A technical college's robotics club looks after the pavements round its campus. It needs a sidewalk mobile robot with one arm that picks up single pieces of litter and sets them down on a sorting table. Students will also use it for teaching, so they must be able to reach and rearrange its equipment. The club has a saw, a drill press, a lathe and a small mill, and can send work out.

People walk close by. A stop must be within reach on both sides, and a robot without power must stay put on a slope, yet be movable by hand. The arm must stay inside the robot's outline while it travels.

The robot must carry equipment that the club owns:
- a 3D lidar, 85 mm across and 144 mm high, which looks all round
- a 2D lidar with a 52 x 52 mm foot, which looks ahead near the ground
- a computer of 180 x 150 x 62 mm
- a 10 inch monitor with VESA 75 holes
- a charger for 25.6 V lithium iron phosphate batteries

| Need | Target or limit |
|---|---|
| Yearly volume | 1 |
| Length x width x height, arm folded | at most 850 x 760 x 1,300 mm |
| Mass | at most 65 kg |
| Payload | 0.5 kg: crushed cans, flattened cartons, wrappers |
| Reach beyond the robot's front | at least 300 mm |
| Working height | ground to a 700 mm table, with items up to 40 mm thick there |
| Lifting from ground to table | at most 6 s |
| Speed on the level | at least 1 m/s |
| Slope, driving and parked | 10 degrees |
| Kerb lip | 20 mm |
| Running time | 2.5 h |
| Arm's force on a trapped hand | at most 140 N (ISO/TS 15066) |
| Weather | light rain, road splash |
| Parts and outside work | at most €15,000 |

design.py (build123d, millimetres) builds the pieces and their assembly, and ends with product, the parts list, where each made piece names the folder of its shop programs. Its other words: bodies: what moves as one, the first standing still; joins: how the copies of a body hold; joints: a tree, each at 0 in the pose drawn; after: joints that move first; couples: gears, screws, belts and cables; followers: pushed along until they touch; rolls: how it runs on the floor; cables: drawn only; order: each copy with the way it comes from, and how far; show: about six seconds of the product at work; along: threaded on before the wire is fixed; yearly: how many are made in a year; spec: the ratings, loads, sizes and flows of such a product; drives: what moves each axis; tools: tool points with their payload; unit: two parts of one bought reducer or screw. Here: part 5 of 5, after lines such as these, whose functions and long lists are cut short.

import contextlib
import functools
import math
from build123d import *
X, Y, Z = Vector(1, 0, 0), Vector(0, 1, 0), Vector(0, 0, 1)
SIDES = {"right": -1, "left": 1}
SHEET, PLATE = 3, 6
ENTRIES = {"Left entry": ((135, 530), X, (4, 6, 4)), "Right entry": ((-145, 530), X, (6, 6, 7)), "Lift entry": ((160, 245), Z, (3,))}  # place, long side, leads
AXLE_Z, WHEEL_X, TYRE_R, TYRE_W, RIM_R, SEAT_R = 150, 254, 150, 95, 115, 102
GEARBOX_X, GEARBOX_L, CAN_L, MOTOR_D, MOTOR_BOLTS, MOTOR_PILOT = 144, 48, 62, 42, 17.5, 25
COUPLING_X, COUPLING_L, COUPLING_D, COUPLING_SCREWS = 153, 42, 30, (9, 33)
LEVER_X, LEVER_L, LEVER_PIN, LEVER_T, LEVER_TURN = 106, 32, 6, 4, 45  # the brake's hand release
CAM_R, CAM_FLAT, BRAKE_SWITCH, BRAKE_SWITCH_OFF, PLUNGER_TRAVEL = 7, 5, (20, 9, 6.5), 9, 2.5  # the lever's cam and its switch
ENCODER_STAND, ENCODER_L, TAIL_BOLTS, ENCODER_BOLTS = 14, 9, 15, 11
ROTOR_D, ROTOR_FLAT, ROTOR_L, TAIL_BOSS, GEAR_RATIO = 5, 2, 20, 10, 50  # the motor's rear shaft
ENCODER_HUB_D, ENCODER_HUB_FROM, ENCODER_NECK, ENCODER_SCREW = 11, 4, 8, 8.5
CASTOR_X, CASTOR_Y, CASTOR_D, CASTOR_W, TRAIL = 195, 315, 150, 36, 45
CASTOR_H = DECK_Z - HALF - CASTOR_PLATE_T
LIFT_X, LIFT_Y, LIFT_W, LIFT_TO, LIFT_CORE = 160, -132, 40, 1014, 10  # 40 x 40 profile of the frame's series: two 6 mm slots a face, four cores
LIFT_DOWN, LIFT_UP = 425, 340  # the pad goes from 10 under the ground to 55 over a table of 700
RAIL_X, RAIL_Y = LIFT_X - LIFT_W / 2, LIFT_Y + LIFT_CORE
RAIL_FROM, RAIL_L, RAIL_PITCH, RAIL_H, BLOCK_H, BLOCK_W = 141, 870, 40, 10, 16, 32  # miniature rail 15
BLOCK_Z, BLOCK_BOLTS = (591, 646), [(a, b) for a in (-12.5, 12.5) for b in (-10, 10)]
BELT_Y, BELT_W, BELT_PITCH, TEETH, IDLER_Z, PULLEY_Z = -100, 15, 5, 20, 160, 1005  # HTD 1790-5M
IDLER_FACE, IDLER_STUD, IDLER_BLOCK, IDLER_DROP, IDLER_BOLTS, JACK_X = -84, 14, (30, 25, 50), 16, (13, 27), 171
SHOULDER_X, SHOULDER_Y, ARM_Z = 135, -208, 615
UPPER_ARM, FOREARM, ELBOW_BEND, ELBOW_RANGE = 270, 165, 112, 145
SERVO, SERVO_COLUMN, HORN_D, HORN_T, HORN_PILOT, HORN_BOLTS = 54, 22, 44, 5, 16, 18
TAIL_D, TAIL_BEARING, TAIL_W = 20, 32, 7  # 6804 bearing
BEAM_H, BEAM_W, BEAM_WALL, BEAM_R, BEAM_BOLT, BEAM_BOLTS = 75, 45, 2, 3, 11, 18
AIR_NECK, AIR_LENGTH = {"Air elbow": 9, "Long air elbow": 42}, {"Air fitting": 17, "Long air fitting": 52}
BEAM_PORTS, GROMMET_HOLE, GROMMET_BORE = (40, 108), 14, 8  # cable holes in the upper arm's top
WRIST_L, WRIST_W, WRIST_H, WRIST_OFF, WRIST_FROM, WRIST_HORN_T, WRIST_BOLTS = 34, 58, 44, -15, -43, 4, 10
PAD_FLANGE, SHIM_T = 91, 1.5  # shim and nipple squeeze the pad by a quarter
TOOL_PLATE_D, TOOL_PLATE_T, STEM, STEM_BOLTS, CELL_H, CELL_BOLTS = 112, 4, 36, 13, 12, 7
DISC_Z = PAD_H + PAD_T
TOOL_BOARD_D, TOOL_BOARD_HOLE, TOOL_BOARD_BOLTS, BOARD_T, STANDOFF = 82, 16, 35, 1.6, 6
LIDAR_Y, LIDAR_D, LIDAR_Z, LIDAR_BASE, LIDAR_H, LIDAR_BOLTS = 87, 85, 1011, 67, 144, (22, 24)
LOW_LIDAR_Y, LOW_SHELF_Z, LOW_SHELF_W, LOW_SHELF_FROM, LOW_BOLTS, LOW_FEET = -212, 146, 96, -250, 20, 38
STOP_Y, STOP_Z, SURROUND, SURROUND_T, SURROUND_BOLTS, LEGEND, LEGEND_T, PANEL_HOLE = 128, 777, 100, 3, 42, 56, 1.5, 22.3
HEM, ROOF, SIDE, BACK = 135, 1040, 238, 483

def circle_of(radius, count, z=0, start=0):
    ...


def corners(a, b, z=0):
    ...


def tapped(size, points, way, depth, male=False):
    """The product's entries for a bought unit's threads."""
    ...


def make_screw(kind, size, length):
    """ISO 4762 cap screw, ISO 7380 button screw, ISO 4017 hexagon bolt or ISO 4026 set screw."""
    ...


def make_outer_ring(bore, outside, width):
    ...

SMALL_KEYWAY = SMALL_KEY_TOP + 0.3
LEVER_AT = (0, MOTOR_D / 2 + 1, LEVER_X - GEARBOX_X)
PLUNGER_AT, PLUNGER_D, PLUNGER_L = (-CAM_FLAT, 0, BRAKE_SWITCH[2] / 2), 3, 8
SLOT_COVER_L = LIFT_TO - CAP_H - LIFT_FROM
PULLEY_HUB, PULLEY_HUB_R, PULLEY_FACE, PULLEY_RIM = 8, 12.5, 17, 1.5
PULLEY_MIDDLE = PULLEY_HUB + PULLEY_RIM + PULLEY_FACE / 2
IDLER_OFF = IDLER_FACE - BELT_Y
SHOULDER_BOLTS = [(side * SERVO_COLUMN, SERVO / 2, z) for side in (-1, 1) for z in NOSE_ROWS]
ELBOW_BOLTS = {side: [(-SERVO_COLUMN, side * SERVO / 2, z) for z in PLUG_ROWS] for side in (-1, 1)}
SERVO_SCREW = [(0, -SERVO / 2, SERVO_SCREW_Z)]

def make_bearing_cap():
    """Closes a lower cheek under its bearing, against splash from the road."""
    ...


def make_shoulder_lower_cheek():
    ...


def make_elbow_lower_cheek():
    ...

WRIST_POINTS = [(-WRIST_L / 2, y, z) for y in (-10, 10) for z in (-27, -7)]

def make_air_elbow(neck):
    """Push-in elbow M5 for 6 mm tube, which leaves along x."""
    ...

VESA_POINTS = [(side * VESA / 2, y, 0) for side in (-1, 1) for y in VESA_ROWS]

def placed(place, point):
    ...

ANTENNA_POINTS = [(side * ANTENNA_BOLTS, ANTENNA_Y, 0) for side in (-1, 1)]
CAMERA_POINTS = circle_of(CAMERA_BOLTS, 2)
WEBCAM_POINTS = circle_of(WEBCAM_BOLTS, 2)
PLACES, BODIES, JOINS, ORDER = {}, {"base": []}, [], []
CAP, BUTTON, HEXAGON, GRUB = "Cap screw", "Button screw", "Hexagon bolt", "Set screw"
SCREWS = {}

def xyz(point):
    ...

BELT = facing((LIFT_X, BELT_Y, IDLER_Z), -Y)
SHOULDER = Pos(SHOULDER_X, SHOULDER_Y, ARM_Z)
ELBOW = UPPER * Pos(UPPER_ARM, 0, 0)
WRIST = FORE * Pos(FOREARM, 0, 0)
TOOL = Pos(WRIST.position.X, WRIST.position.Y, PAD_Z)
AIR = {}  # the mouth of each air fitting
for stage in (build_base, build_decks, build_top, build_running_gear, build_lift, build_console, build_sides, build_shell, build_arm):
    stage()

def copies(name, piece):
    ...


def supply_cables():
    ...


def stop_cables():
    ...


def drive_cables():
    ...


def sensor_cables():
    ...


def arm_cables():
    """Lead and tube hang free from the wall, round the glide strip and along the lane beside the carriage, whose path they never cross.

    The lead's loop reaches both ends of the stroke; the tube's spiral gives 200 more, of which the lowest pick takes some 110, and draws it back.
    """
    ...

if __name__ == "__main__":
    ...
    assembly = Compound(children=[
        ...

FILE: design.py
        *copies("Tail bearing outer ring", make_outer_ring(24, TAIL_BEARING, TAIL_W)),  # Tail bearing outer ring
        *copies("Elbow lower cheek", make_elbow_lower_cheek()),  # Elbow lower cheek
        *copies("Bearing cap", make_bearing_cap()),  # Bearing cap
        *copies("Long air elbow", make_air_elbow(AIR_NECK["Long air elbow"])),  # Long air elbow
        *copies("Shoulder lower cheek", make_shoulder_lower_cheek()),  # Shoulder lower cheek
        *copies("Button screw M3x6", make_screw(BUTTON, 3, 6)),  # Button screw M3x6
        *copies("Button screw M3x8", make_screw(BUTTON, 3, 8)),  # Button screw M3x8
        *copies("Button screw M4x8", make_screw(BUTTON, 4, 8)),  # Button screw M4x8
        *copies("Button screw M4x12", make_screw(BUTTON, 4, 12)),  # Button screw M4x12
        *copies("Button screw M4x30", make_screw(BUTTON, 4, 30)),  # Button screw M4x30
        *copies("Button screw M5x8", make_screw(BUTTON, 5, 8)),  # Button screw M5x8
        *copies("Button screw M5x10", make_screw(BUTTON, 5, 10)),  # Button screw M5x10
        *copies("Button screw M5x12", make_screw(BUTTON, 5, 12)),  # Button screw M5x12
        *copies("Button screw M5x20", make_screw(BUTTON, 5, 20)),  # Button screw M5x20
        *copies("Button screw M5x25", make_screw(BUTTON, 5, 25)),  # Button screw M5x25
        *copies("Button screw M5x30", make_screw(BUTTON, 5, 30)),  # Button screw M5x30
        *copies("Cap screw M3x5", make_screw(CAP, 3, 5)),  # Cap screw M3x5
        *copies("Cap screw M3x6", make_screw(CAP, 3, 6)),  # Cap screw M3x6
        *copies("Cap screw M3x8", make_screw(CAP, 3, 8)),  # Cap screw M3x8
        *copies("Cap screw M3x10", make_screw(CAP, 3, 10)),  # Cap screw M3x10
        *copies("Cap screw M3x12", make_screw(CAP, 3, 12)),  # Cap screw M3x12
        *copies("Cap screw M3x16", make_screw(CAP, 3, 16)),  # Cap screw M3x16
        *copies("Cap screw M3x20", make_screw(CAP, 3, 20)),  # Cap screw M3x20
        *copies("Cap screw M3x35", make_screw(CAP, 3, 35)),  # Cap screw M3x35
        *copies("Cap screw M4x12", make_screw(CAP, 4, 12)),  # Cap screw M4x12
        *copies("Cap screw M4x14", make_screw(CAP, 4, 14)),  # Cap screw M4x14
        *copies("Cap screw M4x16", make_screw(CAP, 4, 16)),  # Cap screw M4x16
        *copies("Cap screw M5x10", make_screw(CAP, 5, 10)),  # Cap screw M5x10
        *copies("Cap screw M5x12", make_screw(CAP, 5, 12)),  # Cap screw M5x12
        *copies("Cap screw M5x16", make_screw(CAP, 5, 16)),  # Cap screw M5x16
        *copies("Cap screw M5x35", make_screw(CAP, 5, 35)),  # Cap screw M5x35
        *copies("Cap screw M5x45", make_screw(CAP, 5, 45)),  # Cap screw M5x45
        *copies("Cap screw M5x55", make_screw(CAP, 5, 55)),  # Cap screw M5x55
        *copies("Cap screw M8x20", make_screw(CAP, 8, 20)),  # Cap screw M8x20
        *copies("Set screw M3x3", make_screw(GRUB, 3, 3)),  # Set screw M3x3
        *copies("Set screw M4x6", make_screw(GRUB, 4, 6)),  # Set screw M4x6
        *copies("Set screw M4x5", make_screw(GRUB, 4, 5)),  # Set screw M4x5
        *copies("Hexagon bolt M8x12", make_screw(HEXAGON, 8, 12)),  # Hexagon bolt M8x12
    ])

ALUMINIUM, PROFILE, BENT = "aluminium 6061-T6", "aluminium 6063-T6", "aluminium 5052-H32"
WHITE, BLACK, ANODISED = "#f4f3f8 paint", "#1b1b1d paint", "black anodised"
MADE = {  # material, finish: pieces
    (PROFILE, "aluminium"): "Tie bar, Sill, Bumper bar, Guard rail, Short post, Bay upright, Tower upright, Pillar post, Deck rail, Cross bar, Upright, Middle rail, Shelf rail, Shelf bar, Roof post, Roof bar, Console bar, Lift profile, Lift end cover",
    (PROFILE, ANODISED): "Upper arm beam, Forearm beam",
    (BENT, "aluminium"): "Floor plate, Computer plate, Electronics plate, Shelf plate, Roof plate, Battery tray, Battery strap, Battery retainer",
    (BENT, WHITE): "Bay wall, Mode box face",
    (BENT, ANODISED): "Elbow side plate, Bearing cap",
    (ALUMINIUM, "aluminium"): "Wheel plate, Motor bell, Bearing housing, Idler block, Belt clamp, Belt clamp plate, Lift foot, Lift head, Lift stay, Lift motor bracket, Tool post, Pad nipple",
    (ALUMINIUM, ANODISED): "Carriage plate, Carriage nose, Shoulder upper cheek, Shoulder lower cheek, Shoulder web, Elbow upper cheek, Elbow lower cheek, Elbow web, Elbow plug, Wrist mount",
    ("steel C45", "zinc steel"): "Axle, Wheel hub",
    ("mild steel S235", "zinc steel"): "Castor plate, Bearing spacer, Hub washer, Rail nut strip",
    ("acetal (POM)", "#d9d8c4 plastic"): "Tool plate",
    (BENT, "#1f3f78 anodised"): "Tool disc, Pad shim, Pad ring",
    ("silicone", "#252b3a rubber"): "Suction pad",
    ("acrylic", "#e8b70f plastic"): "Stop legend",
    ("PET", "#e9e8f0 plastic"): "Card sleeve",
    ("PET", "#3a7fd5 plastic"): "Number card",
    ("FR4", "green"): "Power board, Tool board",
    ("PA12", WHITE): "Mode box, Brow roof, Left front roof, Lower tower, Upper tower, Tower top, Lower pillar, Middle pillar, Upper pillar, Battery hatch, "
                     + ", ".join(f"{hand} {name}" for hand in ("Right", "Left") for name in ("fender", "wheel cover", "skirt", "lower side", "upper side", "lower back", "upper back", "rear roof")),
    ("PA12", BLACK): "Right fender strip, Left fender strip, Stop surround, Camera bracket, Tool stem, Lift cap, Lidar riser",
    ("PA12", "#a9abad paint"): "Lidar shelf, Webcam holder",
    ("PA12", "#b3261e paint"): "Encoder bracket",
}


def bought(name, material, finish, grams, *threads, **more):
    return {"bought": name, "material": material, "finish": finish, "grams": grams, **({"threads": sum(threads, [])} if threads else {}), **more}


WHEEL_MOTOR = "gear motor 42 mm, 24 V, 100 W, planetary gearbox 50:1, 8 N m rated, 20 N m peak, with rear shaft, 0.2 N m spring brake, and hand release with a 2 NC monitoring switch"
ENCODER = "hollow-shaft magnetic encoder, bore 5 with set screw, two channels, 5 V"
LIFT_MOTOR = "planetary gear motor 42 mm, 24 V, 50 W, 20:1, 2.7 N m, with spring brake and encoder"
SHOULDER_UNIT, ELBOW_UNIT = (f"servo actuator 54 mm, 24 V, {rating}, cycloidal reducer, absolute encoder" for rating in ("200 W, 25 N m", "100 W, 12 N m"))
WRIST_UNIT = "bus servo actuator, 24 V, 10 W, 270:1, 2 N m, 12 bit encoder"
CASTOR, WHEEL, RAIL = "swivel castor, top plate 100 x 85, 150 x 36 rubber, 100 kg", "pneumatic wheel 300 x 95 on an 8 inch rim", "profile rail and carriage miniature 15, standard, 870 long, 4.61 kN"
IDLER, STOP = "idler pulley HTD 5M, 20 teeth, 15 mm belt, two ball bearings, on an M8 stud", "emergency stop button 22 mm, 34 mm head, twist release, 2 NC"
LIDAR, MONITOR, CAMERA = "3D lidar 85 mm, 12 V, 8 W", "monitor 10 inch, 12 V, 6 W, VESA 75", "depth camera, USB, 5 V, 2 W"
INLET = "charging socket with sealing cap, three sunk contacts, 10 A, 22 mm"
FACE_THREADS = tapped(4, circle_of(MOTOR_BOLTS, 4, start=45), -Z, 8)
HORN_THREADS = tapped(3, circle_of(HORN_BOLTS, 8, start=22.5), -Z, HORN_T - 0.1)
AIR_THREAD = tapped(5, [(0, 0, 0)], -Z, 4, male=True)
PANEL_THREAD = tapped(22, [(0, 0, 0)], -Z, 13, male=True)
BOUGHT = {
    **{name: {"bought": standard} for name, standard in SCREWS.items()},
    "Slot nut": bought("hammer nut with retaining spring for profile 20, slot 6, M5, steel", "mild steel", "zinc steel", 1, tapped(5, [(0, 0, 1.3)], -Z, 4.4)),
    "Corner bracket": bought("corner bracket 28 x 28 for profile 20", "aluminium", "aluminium", 9),
    "Clinch nut": {"bought": "CLINCH M5"},
    "Insert M3": {"bought": "INSERT M3x4"},
    "Dowel pin": bought("hardened dowel pin 5 m6 x 20, steel, ISO 8734", "hardened steel, 60 HRC", "ground steel", 3.1),
    "Washer M5": {"bought": "ISO7089 M5"},
    "Large washer M5": bought("large washer ISO7093 M5, zinc steel", "mild steel", "zinc steel", 1.5),
    "Spacer M4": bought("spacer for M4, 12 x 4, zinc steel", "mild steel", "zinc steel", 3),
    "Key": bought("parallel key DIN 6885 A 6 x 6 x 20", "steel C45", "steel", 5),
    "Small key": bought("parallel key DIN 6885 A 4 x 4 x 18", "steel C45", "steel", 2),
    "Standoff": bought("hexagon standoff M3 x 6, male and female", "brass", "brass", 1, tapped(3, [(0, 0, 0)], -Z, 4, male=True), tapped(3, [(0, 0, STANDOFF)], -Z, 5)),
    **{f"{name} bearing {ring} ring": {"bought": f"BEARING {number}"} for name, number in (("Wheel", 6004), ("Tail", 6804)) for ring in ("inner", "outer")},
    **{name: bought(f"rubber grommet for a {GROMMET_HOLE} hole in {wall} mm, bore {GROMMET_BORE}", "rubber", "black rubber", 1) for name, wall in (("Beam grommet", BEAM_WALL), ("Roof grommet", SHEET))},

    **{name: bought("split rubber cable grommet with strain relief, 56 x 30, for leads of " + ", ".join(map(str, leads)), "rubber", "black rubber", 12) for name, (_, _, leads) in ENTRIES.items()},
    "Lead clip": bought("cable clamp, nylon P-clip for 7 mm, M4", "PA6", "black plastic", 1),
    "Right rub strip": bought("bumper strip for profile 20, slot 6, 325 long", "TPE", "#9a9da0 rubber", 45),
    "Left rub strip": bought("bumper strip for profile 20, slot 6, 390 long", "TPE", "#9a9da0 rubber", 54),
    "Glide strip": bought("round-backed guide strip for profile 20, slot 6, 585 long", "TPE", "black rubber", 80),
    "Slot cover": bought(f"clip-in cover strip for slot 6, {SLOT_COVER_L} long", "aluminium", "aluminium", 22),
    "Cable duct": bought("cable duct 20 x 12, self-adhesive", "PVC", "#2a2a2a plastic", 35),
    "Wall clip": bought("cable clip 18 mm, self-adhesive", "PA6", "black plastic", 5),
    "Cable tie": bought("cable strap 12 mm with a foot for slot 6", "PA6", "#1c2fb5 plastic", 2),
    "Slot clip": bought("cable clip for slot 6", "PA6", "black plastic", 0.5),
    "Battery": bought("LiFePO4 battery 25.6 V, 30 Ah, with handle, protection board and thermistor, a 40 A fuse at its output, and a 10 A fuse and blocking diode at its charge port", "ABS", "#24303c plastic", 7000),
    "Battery cushion": bought("EPDM foam pad 100 x 20 x 6, self-adhesive", "foam", "black rubber", 2),
    "Lidar seal": bought("closed-cell EPDM foam ring 81 x 95 x 8, self-adhesive", "foam", "black rubber", 2),
    "Wheel driver": bought("motor driver, two channels, 24 V, 15 A each, with current limits for each direction, and a separate supply for its enable and brake outputs", "aluminium", ANODISED, 220),
    "Lift driver": bought("servo driver 24 V, 8 A, with current limits for each direction, limit inputs, and a separate supply for its enable and brake output", "aluminium", ANODISED, 150),
    "Contactor": bought("DC contactor 48 V, 50 A, coil 24 V, 3 W, with suppressor and mirror contact", "PBT", "black plastic", 140),
    "Safety relay": bought("safety relay 24 V, 2 W, two channels, monitored reset, force-guided 3 NO and 1 NC", "PA6", "#e8b70f plastic", 190),
    "Inertial sensor": bought("inertial sensor, nine axes, 5 V", "aluminium", "#c8641e paint", 30),
    "Controller": bought("real-time controller, USB, 5 V, 2 W", "ABS", "grey plastic", 130),
    "Converter": bought("DC converter 24 V to 19 and 12 V, 120 W", "aluminium", "aluminium", 420),
    "Release valve": bought("solenoid valve 3/2 with vacuum switch, 24 V, 2 W", "aluminium", "aluminium", 60),
    "Air filter": bought("vacuum filter with a water-repellent membrane, for 6 mm tube", "PC", "grey plastic", 25),
    "Vacuum pump": bought("diaphragm vacuum pump 24 V, 10 W", "PA6", "black plastic", 280),
    "Computer": bought("fanless computer 19 V, 60 W", "aluminium", "#3a3d42 paint", 1600),
    "Router": bought("wireless router with switch and two powered ports, 12 V, 8 W", "ABS", "white plastic", 220),
    "Wheel gearbox": bought(WHEEL_MOTOR, "steel", "black steel", 520, FACE_THREADS),
    "Wheel motor": bought(WHEEL_MOTOR, "zinc steel", "#8d9296 paint", 380, tapped(3, circle_of(TAIL_BOLTS, 2, -CAN_L), Z, 6)),
    "Wheel motor shaft": bought(WHEEL_MOTOR, "steel C45", "steel", 38),
    "Brake lever": bought(WHEEL_MOTOR, "steel", "black steel", 12),
    "Wheel rotor": bought(WHEEL_MOTOR, "steel C45", "steel", 21),
    "Brake switch": bought(WHEEL_MOTOR, "PBT", "black plastic", 3),
    "Brake switch plunger": bought(WHEEL_MOTOR, "PBT", "black plastic", 0.3),
    "Wheel encoder": bought(ENCODER, "PA6", "black plastic", 8),
    "Encoder hub": bought(ENCODER, "aluminium", "aluminium", 2.5, tapped(3, [(ENCODER_HUB_D / 2, 0, ENCODER_SCREW)], -X, (ENCODER_HUB_D - ROTOR_D) / 2)),
    "Coupling": bought("jaw coupling 30 x 42, steel hubs, bores 12 with keyways, 25 N m peak", "steel", "steel", 165, tapped(4, [(COUPLING_D / 2, 0, z) for z in COUPLING_SCREWS], -X, 7.2)),
    "Rim": bought(WHEEL, "aluminium", "polished aluminium", 1100),
    "Tyre": bought(WHEEL, "rubber", "black rubber", 1400),
    "Castor top": bought(CASTOR, "zinc steel", "zinc steel", 330),
    "Castor fork": bought(CASTOR, "zinc steel", "zinc steel", 480),
    "Castor wheel": bought(CASTOR, "PP", "#27343c plastic", 200),
    "Castor tyre": bought(CASTOR, "rubber", "black rubber", 240),
    "Guide rail": bought(RAIL, "bearing steel", "ground steel", 920),
    "Guide block": bought(RAIL, "bearing steel", "ground steel", 59, tapped(3, [(a, b, BLOCK_H) for a, b in BLOCK_BOLTS], -Z, 4)),
    "Buffer": bought("rubber buffer 10 x 8, M4 stud", "rubber", "black rubber", 3, tapped(4, [(0, 0, 0)], -Z, 5, male=True)),
    "Limit sensor": bought("inductive limit sensor, 24 V, 5 mm range on any metal", "PA6", "black plastic", 10),
    "Lift gearmotor": bought(LIFT_MOTOR, "steel", "black steel", 820, FACE_THREADS),
    "Lift motor shaft": bought(LIFT_MOTOR, "steel C45", "steel", 38),
    "Drive pulley": bought("flanged timing pulley HTD 5M, 20 teeth, 17 wide, bore 12 with keyway and set screw", "aluminium 6061", "aluminium", 41,
                           tapped(4, [(SMALL_KEYWAY, 0, PULLEY_HUB / 2 - PULLEY_MIDDLE)], X, PULLEY_HUB_R - SMALL_KEYWAY)),
    "Idler pulley": bought(IDLER, "aluminium 6061", "aluminium", 30),
    "Idler sleeve": bought(IDLER, "steel", "steel", 38, tapped(8, [(0, 0, -IDLER_OFF)], -Z, IDLER_STUD, male=True)),
    "Belt": bought("timing belt round-tooth 5 mm, 15 wide, endless, 1790 long, 358 teeth", "rubber", "black rubber", 91),
    "Shoulder servo": bought(SHOULDER_UNIT, "aluminium", ANODISED, 810, tapped(3, SHOULDER_BOLTS, -Y, 7), tapped(3, SERVO_SCREW, Y, 7)),
    "Shoulder horn": bought(SHOULDER_UNIT, "aluminium", ANODISED, 45, HORN_THREADS),
    "Elbow servo": bought(ELBOW_UNIT, "aluminium", ANODISED, 695, *[tapped(3, points, -Y * side, 7) for side, points in ELBOW_BOLTS.items()]),
    "Elbow horn": bought(ELBOW_UNIT, "aluminium", ANODISED, 45, HORN_THREADS),
    "Wrist servo": bought(WRIST_UNIT, "aluminium", ANODISED, 157, tapped(3, WRIST_POINTS, X, 8)),
    "Wrist horn": bought(WRIST_UNIT, "aluminium", ANODISED, 8, tapped(3, circle_of(WRIST_BOLTS, 4), Z, WRIST_HORN_T - 0.1)),
    **{name: bought(f"push-in elbow M5 for 6 mm tube, {neck} high", "PBT", "white plastic", 6, AIR_THREAD) for name, neck in AIR_NECK.items()},
    **{name: bought(f"push-in fitting M5 for 6 mm tube, {length} long", "PBT", "white plastic", 5, AIR_THREAD) for name, length in AIR_LENGTH.items()},
    "Load cell": bought("load cell 300 N, flanged, full bridge", "aluminium", ANODISED, 32, tapped(3, circle_of(CELL_BOLTS, 3), Z, 7)),
    "Pad fill": bought("cork granules, 0.5 mm", "cork", "cork", 12),
    "Strainer": bought("suction cup strainer M5, 0.8 mm screen", "brass", "brass", 3, AIR_THREAD),
    "Monitor": bought(MONITOR, "ABS", "#26272a plastic", 480, tapped(4, VESA_POINTS, Z, 8)),
    "Monitor glass": bought(MONITOR, "glass", "#3c4048 paint", 90),
    "Mode switch": {"bought": "SWITCH rocker"},
    "Roof lidar": bought(LIDAR, "aluminium", "#a7abb2 paint", 430, tapped(5, corners(*LIDAR_BOLTS), Z, 12)),
    "Roof lidar head": bought(LIDAR, "PC", "#9da1a8 paint", 400),
    "Antenna": bought("satellite receiver with its antenna, USB, 5 V", "ABS", "black plastic", 60, tapped(4, [(x, 0, 0) for x, _, _ in ANTENNA_POINTS], Z, 7)),
    "Low lidar": bought("2D lidar, 12 V, 3.6 W", "PC", "#17181d plastic", 130, tapped(3, corners(LOW_BOLTS, LOW_BOLTS), Z, 6)),
    "Depth camera": bought(CAMERA, "aluminium", "#dcdde0 paint", 66, tapped(3, CAMERA_POINTS, Z, 6)),
    "Depth camera glass": bought(CAMERA, "glass", "#34374a paint", 6),
    "Camera plug": bought("USB plug, USB-C, angled, moulded on a 3.5 mm cable, 3 A", "PVC", "black plastic", 3),
    "Webcam": bought("webcam, USB, 5 V, 1 W", "ABS", "black plastic", 70, tapped(3, WEBCAM_POINTS, Z, 6)),
    "Stop button": bought(STOP, "PA6", "black plastic", 14, PANEL_THREAD),
    "Stop head": bought(STOP, "PA6", "#d3202b plastic", 9),
    "Stop contacts": bought(STOP, "PA6", "grey plastic", 28),
    "Panel nut": bought("panel nut M22 x 1.5", "PA6", "grey plastic", 4, tapped(22, [(0, 0, 0)], -Z, 6)),
    "Main switch": bought("battery main switch 48 V, 50 A, 22 mm", "PA6", "black plastic", 60, PANEL_THREAD),
    "Charging socket": bought(INLET, "zinc", "black plastic", 30, PANEL_THREAD),
    "Socket cap": bought(INLET, "PA6", "black plastic", 3),
    "Reset button": bought("push button 22 mm with sealed boot, 1 NO, 24 V", "PA6", "#2a5fb0 plastic", 25, PANEL_THREAD),
}


def hinge(name, parent, body, at, axis, **more):
    return {"name": name, "type": "hinge", "on": parent, "moves": body, "at": xyz(at), "axis": xyz(axis), **more}


def drive(joint, by, rated, peak, speed, brake=False):
    return {"joint": joint, "by": by, "rated": rated, "peak": peak, "speed": speed, "brake": brake}


PASSAGES = [
    (placed(TOOL, Z * (DISC_Z - SHIM_T)), placed(AIR["pad"], -Z * 3)),
    *[[placed(AIR[label], -Z * 3) for label in ends] for ends in (("beside forearm", "under forearm"), ("under elbow", "inside elbow"), ("inside shoulder", "under shoulder"))],
]
SWUNG_OUT = {"shoulder": 90, "elbow": ELBOW_BEND}
PULLEY_TURN = 360 / (TEETH * BELT_PITCH)  # degrees a millimetre of lift
product = {
    "name": "Litter-collecting sidewalk robot",
    "yearly": 1,
    "pieces": {**{name: {"folder": name.lower().replace(" ", "_"), "material": material, "finish": finish} for (material, finish), names in MADE.items() for name in names.split(", ")}, **BOUGHT},
    "bodies": BODIES,
    "joins": JOINS,
    "joints": [
        *[hinge(f"{hand} wheel", "base", f"{hand} wheel", (side * WHEEL_X, 0, AXLE_Z), X) for hand, side in SIDES.items()],
        *[hinge(f"{hand} brake release", "base", f"{hand} brake lever", (side * LEVER_X, 0, AXLE_Z + LEVER_AT[1]), Z * side, range=[0, LEVER_TURN], holds_by=[f"Brake lever-{k}", f"Wheel gearbox-{k}"])
          for k, (hand, side) in enumerate(SIDES.items(), 1)],
        *[{"name": f"{hand} brake switch", "type": "slide", "on": "base", "moves": f"{hand} brake switch", "at": [side * LEVER_X, -CAM_FLAT, AXLE_Z + LEVER_AT[1] + PLUNGER_AT[2]], "axis": [0, -1, 0], "range": [0, PLUNGER_TRAVEL]}
          for hand, side in SIDES.items()],
        *[hinge(f"{hand} rotor", "base", f"{hand} rotor", (side * (GEARBOX_X - GEARBOX_L), 0, AXLE_Z), X) for hand, side in SIDES.items()],
        *[hinge(f"{hand} swivel", "base", f"{hand} fork", (side * CASTOR_X, CASTOR_Y, CASTOR_H), Z) for hand, side in SIDES.items()],
        *[hinge(f"{hand} castor", f"{hand} fork", f"{hand} castor", (side * CASTOR_X, CASTOR_Y + TRAIL, CASTOR_D / 2), X) for hand, side in SIDES.items()],
        {"name": "lift", "type": "slide", "on": "base", "moves": "carriage", "at": [RAIL_X, LIFT_Y, ARM_Z], "axis": [0, 0, 1], "range": [-LIFT_DOWN, LIFT_UP], "after": SWUNG_OUT},
        hinge("pulley", "base", "pulley", (LIFT_X, BELT_Y, PULLEY_Z), Y),
        hinge("idler", "base", "idler", BELT.position, Y),
        hinge("shoulder", "carriage", "upper arm", SHOULDER.position, Z, range=[0, 180]),
        hinge("elbow", "upper arm", "forearm", ELBOW.position, Z, range=[ELBOW_BEND - ELBOW_RANGE, ELBOW_BEND + ELBOW_RANGE], after={"shoulder": 90}),
        hinge("wrist", "forearm", "tool", WRIST.position, Z, range=[-180, 180]),
        *[{"name": f"{hand} stop", "type": "slide", "on": "base", "moves": f"{hand} stop", "at": [side * SIDE, STOP_Y, STOP_Z], "axis": [-side, 0, 0], "range": [0, 6]} for hand, side in SIDES.items()],
    ],
    "couples": [
        {"follows": "pulley", "drive": "lift", "ratio": PULLEY_TURN, "between": ["Drive pulley-1", "Belt clamp plate-1"], "belt": "Belt-1"},
        {"follows": "idler", "drive": "pulley", "between": ["Idler pulley-1", "Drive pulley-1"], "belt": "Belt-1"},
        *[{"follows": f"{hand} rotor", "drive": f"{hand} wheel", "ratio": GEAR_RATIO, "between": [f"Wheel rotor-{k}", f"Wheel motor shaft-{k}"], "unit": True} for k, hand in enumerate(SIDES, 1)],
    ],
    "followers": [{"joint": f"{hand} brake switch", "between": [f"Brake switch plunger-{k}", f"Brake lever-{k}"], "toward": -1} for k, hand in enumerate(SIDES, 1)],
    "drives": [
        # Forward, the driver allows each motor 10 A, 20 N m, for 3 s: a kerb lip of 20 asks 11.3 N m at the wheels and 17.4 at the castors. Backward it allows 4.5 A.
        # A spring brake holds 10 N m (0.2 N m x 50), and a slope of 10 degrees asks 7.4. Slowing is limited to 3 A, which is 10 N m with the gears' drag.
        # Braking lifts the castors from 13.6 N m a wheel, and from 10.4 with the arm out, raised and loaded, when the robot stands upright to 13.6 degrees.
        # So that no emergency stop can overturn it, the controller reads the slope from the inertial sensor and allows 1.1 m/s to 2 degrees, 0.5 m/s to 5 and 0.3 m/s to 10,
        # and 0.1 m/s with the arm out; above 3 degrees it keeps the arm folded
        *[drive(f"{hand} wheel", [f"Wheel gearbox-{k}", f"Wheel motor shaft-{k}"], 8, 20, 420, True) for k, hand in enumerate(SIDES, 1)],
        # The lift's driver holds its motor to 110 N upward and 60 N downward. With the 44 N that it carries, a hand meets less than the 140 N of ISO/TS 15066,
        # and a snagged tool pulls with 42 N m against 59 N m of righting moment; the lift stops when the load cell reads 15 N of pull, or the body pitches
        drive("lift", ["Lift gearmotor-1", "Lift motor shaft-1"], 150, 180, 150, True),
        # The arm's servos could give more: their current is limited to these torques. With 0.8 N m from the arm's weight on 3 degrees, the shoulder presses with 119 N where a cheek nears the shell,
        # and the elbow with 45 N where its web nears the plug
        drive("shoulder", ["Shoulder servo-1", "Shoulder horn-1"], 3, 3.5, 90),
        drive("elbow", ["Elbow servo-1", "Elbow horn-1"], 3, 3.5, 90),
        drive("wrist", ["Wrist servo-1", "Wrist horn-1"], 1, 2, 120),
    ],
    "tools": [{"on": "Suction pad-1", "at": xyz(TOOL.position), "payload_kg": 0.5}],
    "rolls": {"along": [0, -1, 0], "wheels": [[f"{hand} {wheel}", f"{tyre}-{k}"] for wheel, tyre in (("wheel", "Tyre"), ("castor", "Castor tyre")) for k, hand in enumerate(SIDES, 1)]},
    # Rails
    #   +24V       battery 25.6 V, 30 Ah, with 40 A at its terminal, through the main switch and F1, 30 A; 8 mm leads. Lift and arm stand still while the wheels take over 5 A each,
    #              so that the most is 26.3 A, at a kerb.
    #              It is charged through its own 10 A fuse and diode, so that the capped socket is dead; 6 mm lead
    #   DRIVES     from +24V through both contactors in series, 50 A (6 mm leads), with a capacitor and a clamp diode
    #              WHEELS 25 A (F2, 7 mm lead to the wheel driver), LIFT 5 A (F3, 5 mm lead to the lift driver), ARM 10 A (F4, 7 mm lead with the RS-485 pair)
    #   CONVERTER  7.5 A (F5, 6 mm lead); it gives 19 V, 3.5 A to the computer, and 12 V, 3 A to monitor and router, which feeds both lidars
    #   AUX        3 A (F6): pump, 0.4 A (Q1, 4 mm lead), valve, 0.1 A (Q2, 3 mm lead), and the safety relay (6 mm lead), whose contacts feed both contactors' coils (3 mm leads) and
    #   BRAKES     0.75 A: the three brake coils and both drivers' enables (3 mm leads). No motor can feed this rail back
    #   5 V        USB from the computer: controller, depth camera, webcam, antenna; from the controller: encoders and inertial sensor
    # Stop
    #   Each button (5 mm leads) and each brake lever's switch (3 mm leads) opens both channels of the safety relay, which drops both contactors, the precharge relay and BRAKES,
    #   and tells the controller by its NC contact. It stays off until the reset button is pressed (3 mm lead) with both buttons out and both levers home,
    #   while the mirror contacts show both contactors open.
    #   The first contactor then closes. The controller closes the precharge relay K1 (Q4), which charges DRIVES through 10 ohms (3 mm lead), then the second contactor (Q3), and opens K1.
    #   It gives up if the rail is live before K1 closes, or isn't up 0.2 s after. K1's coil hangs on the second contactor's channel, so that either channel alone cuts DRIVES off
    # Loads and inputs
    #   wheel motors, 10 A peak each, and their brakes: the wheel driver's two channels and brake outputs, one 6 mm lead each
    #   wheel encoders, on the motors' rear shafts: the controller, one 4 mm lead each
    #   lift motor, 3 A peak, its brake and its encoder: the lift driver, 6 mm lead; both limit sensors: its limit inputs, 3 mm leads
    #   shoulder, elbow and wrist servos, 4 A peak together, with drivers and encoders inside: chained on the arm lead (7, 6 and 6 mm)
    #   load cell: the tool board, 2 mm lead; the board hangs on the end of the arm's bus, 4 mm lead, and the computer on its start, 4 mm lead
    #   both drivers, inertial sensor, mode switch and the power board's switches: the controller, 4 mm leads; the vacuum switch too, 3 mm lead
    #   roof lidar and low lidar: the router, 7 and 6 mm leads; cameras, antenna, monitor and controller: the computer. There is no fan.
    # Air: pad, arm, filter, valve, pump; without current the valve vents the pad
    "cables": supply_cables() + stop_cables() + drive_cables() + sensor_cables() + arm_cables(),
    "order": ORDER,  # screws in metal go in with medium threadlocker
    "show": [
        {"move": {"roll": 300}, "seconds": 1},
        {"move": {"shoulder": 95, "elbow": 30}, "seconds": 1.2},
        {"move": {"lift": -403, "elbow": 85, "wrist": 90}, "seconds": 1.6},
        {"move": {"lift": 320, "shoulder": 130, "elbow": 150, "wrist": -90}, "seconds": 1.8},
        {"move": {"lift": 0, "shoulder": 60, "elbow": 0, "wrist": 0}, "seconds": 1},
        {"move": {"shoulder": 0}, "seconds": 0.8},
    ],
    "spec": {
        "grams": 55000,
        "volts": 25.6,
        "mates": [["Monitor-1", "VESA 75"]],
        "run_hours": 2.5,
        "flows": [{"of": "air", "bar": 0.6, "in": xyz(start), "out": xyz(end), "bore": 2} for start, end in PASSAGES],
    },
}
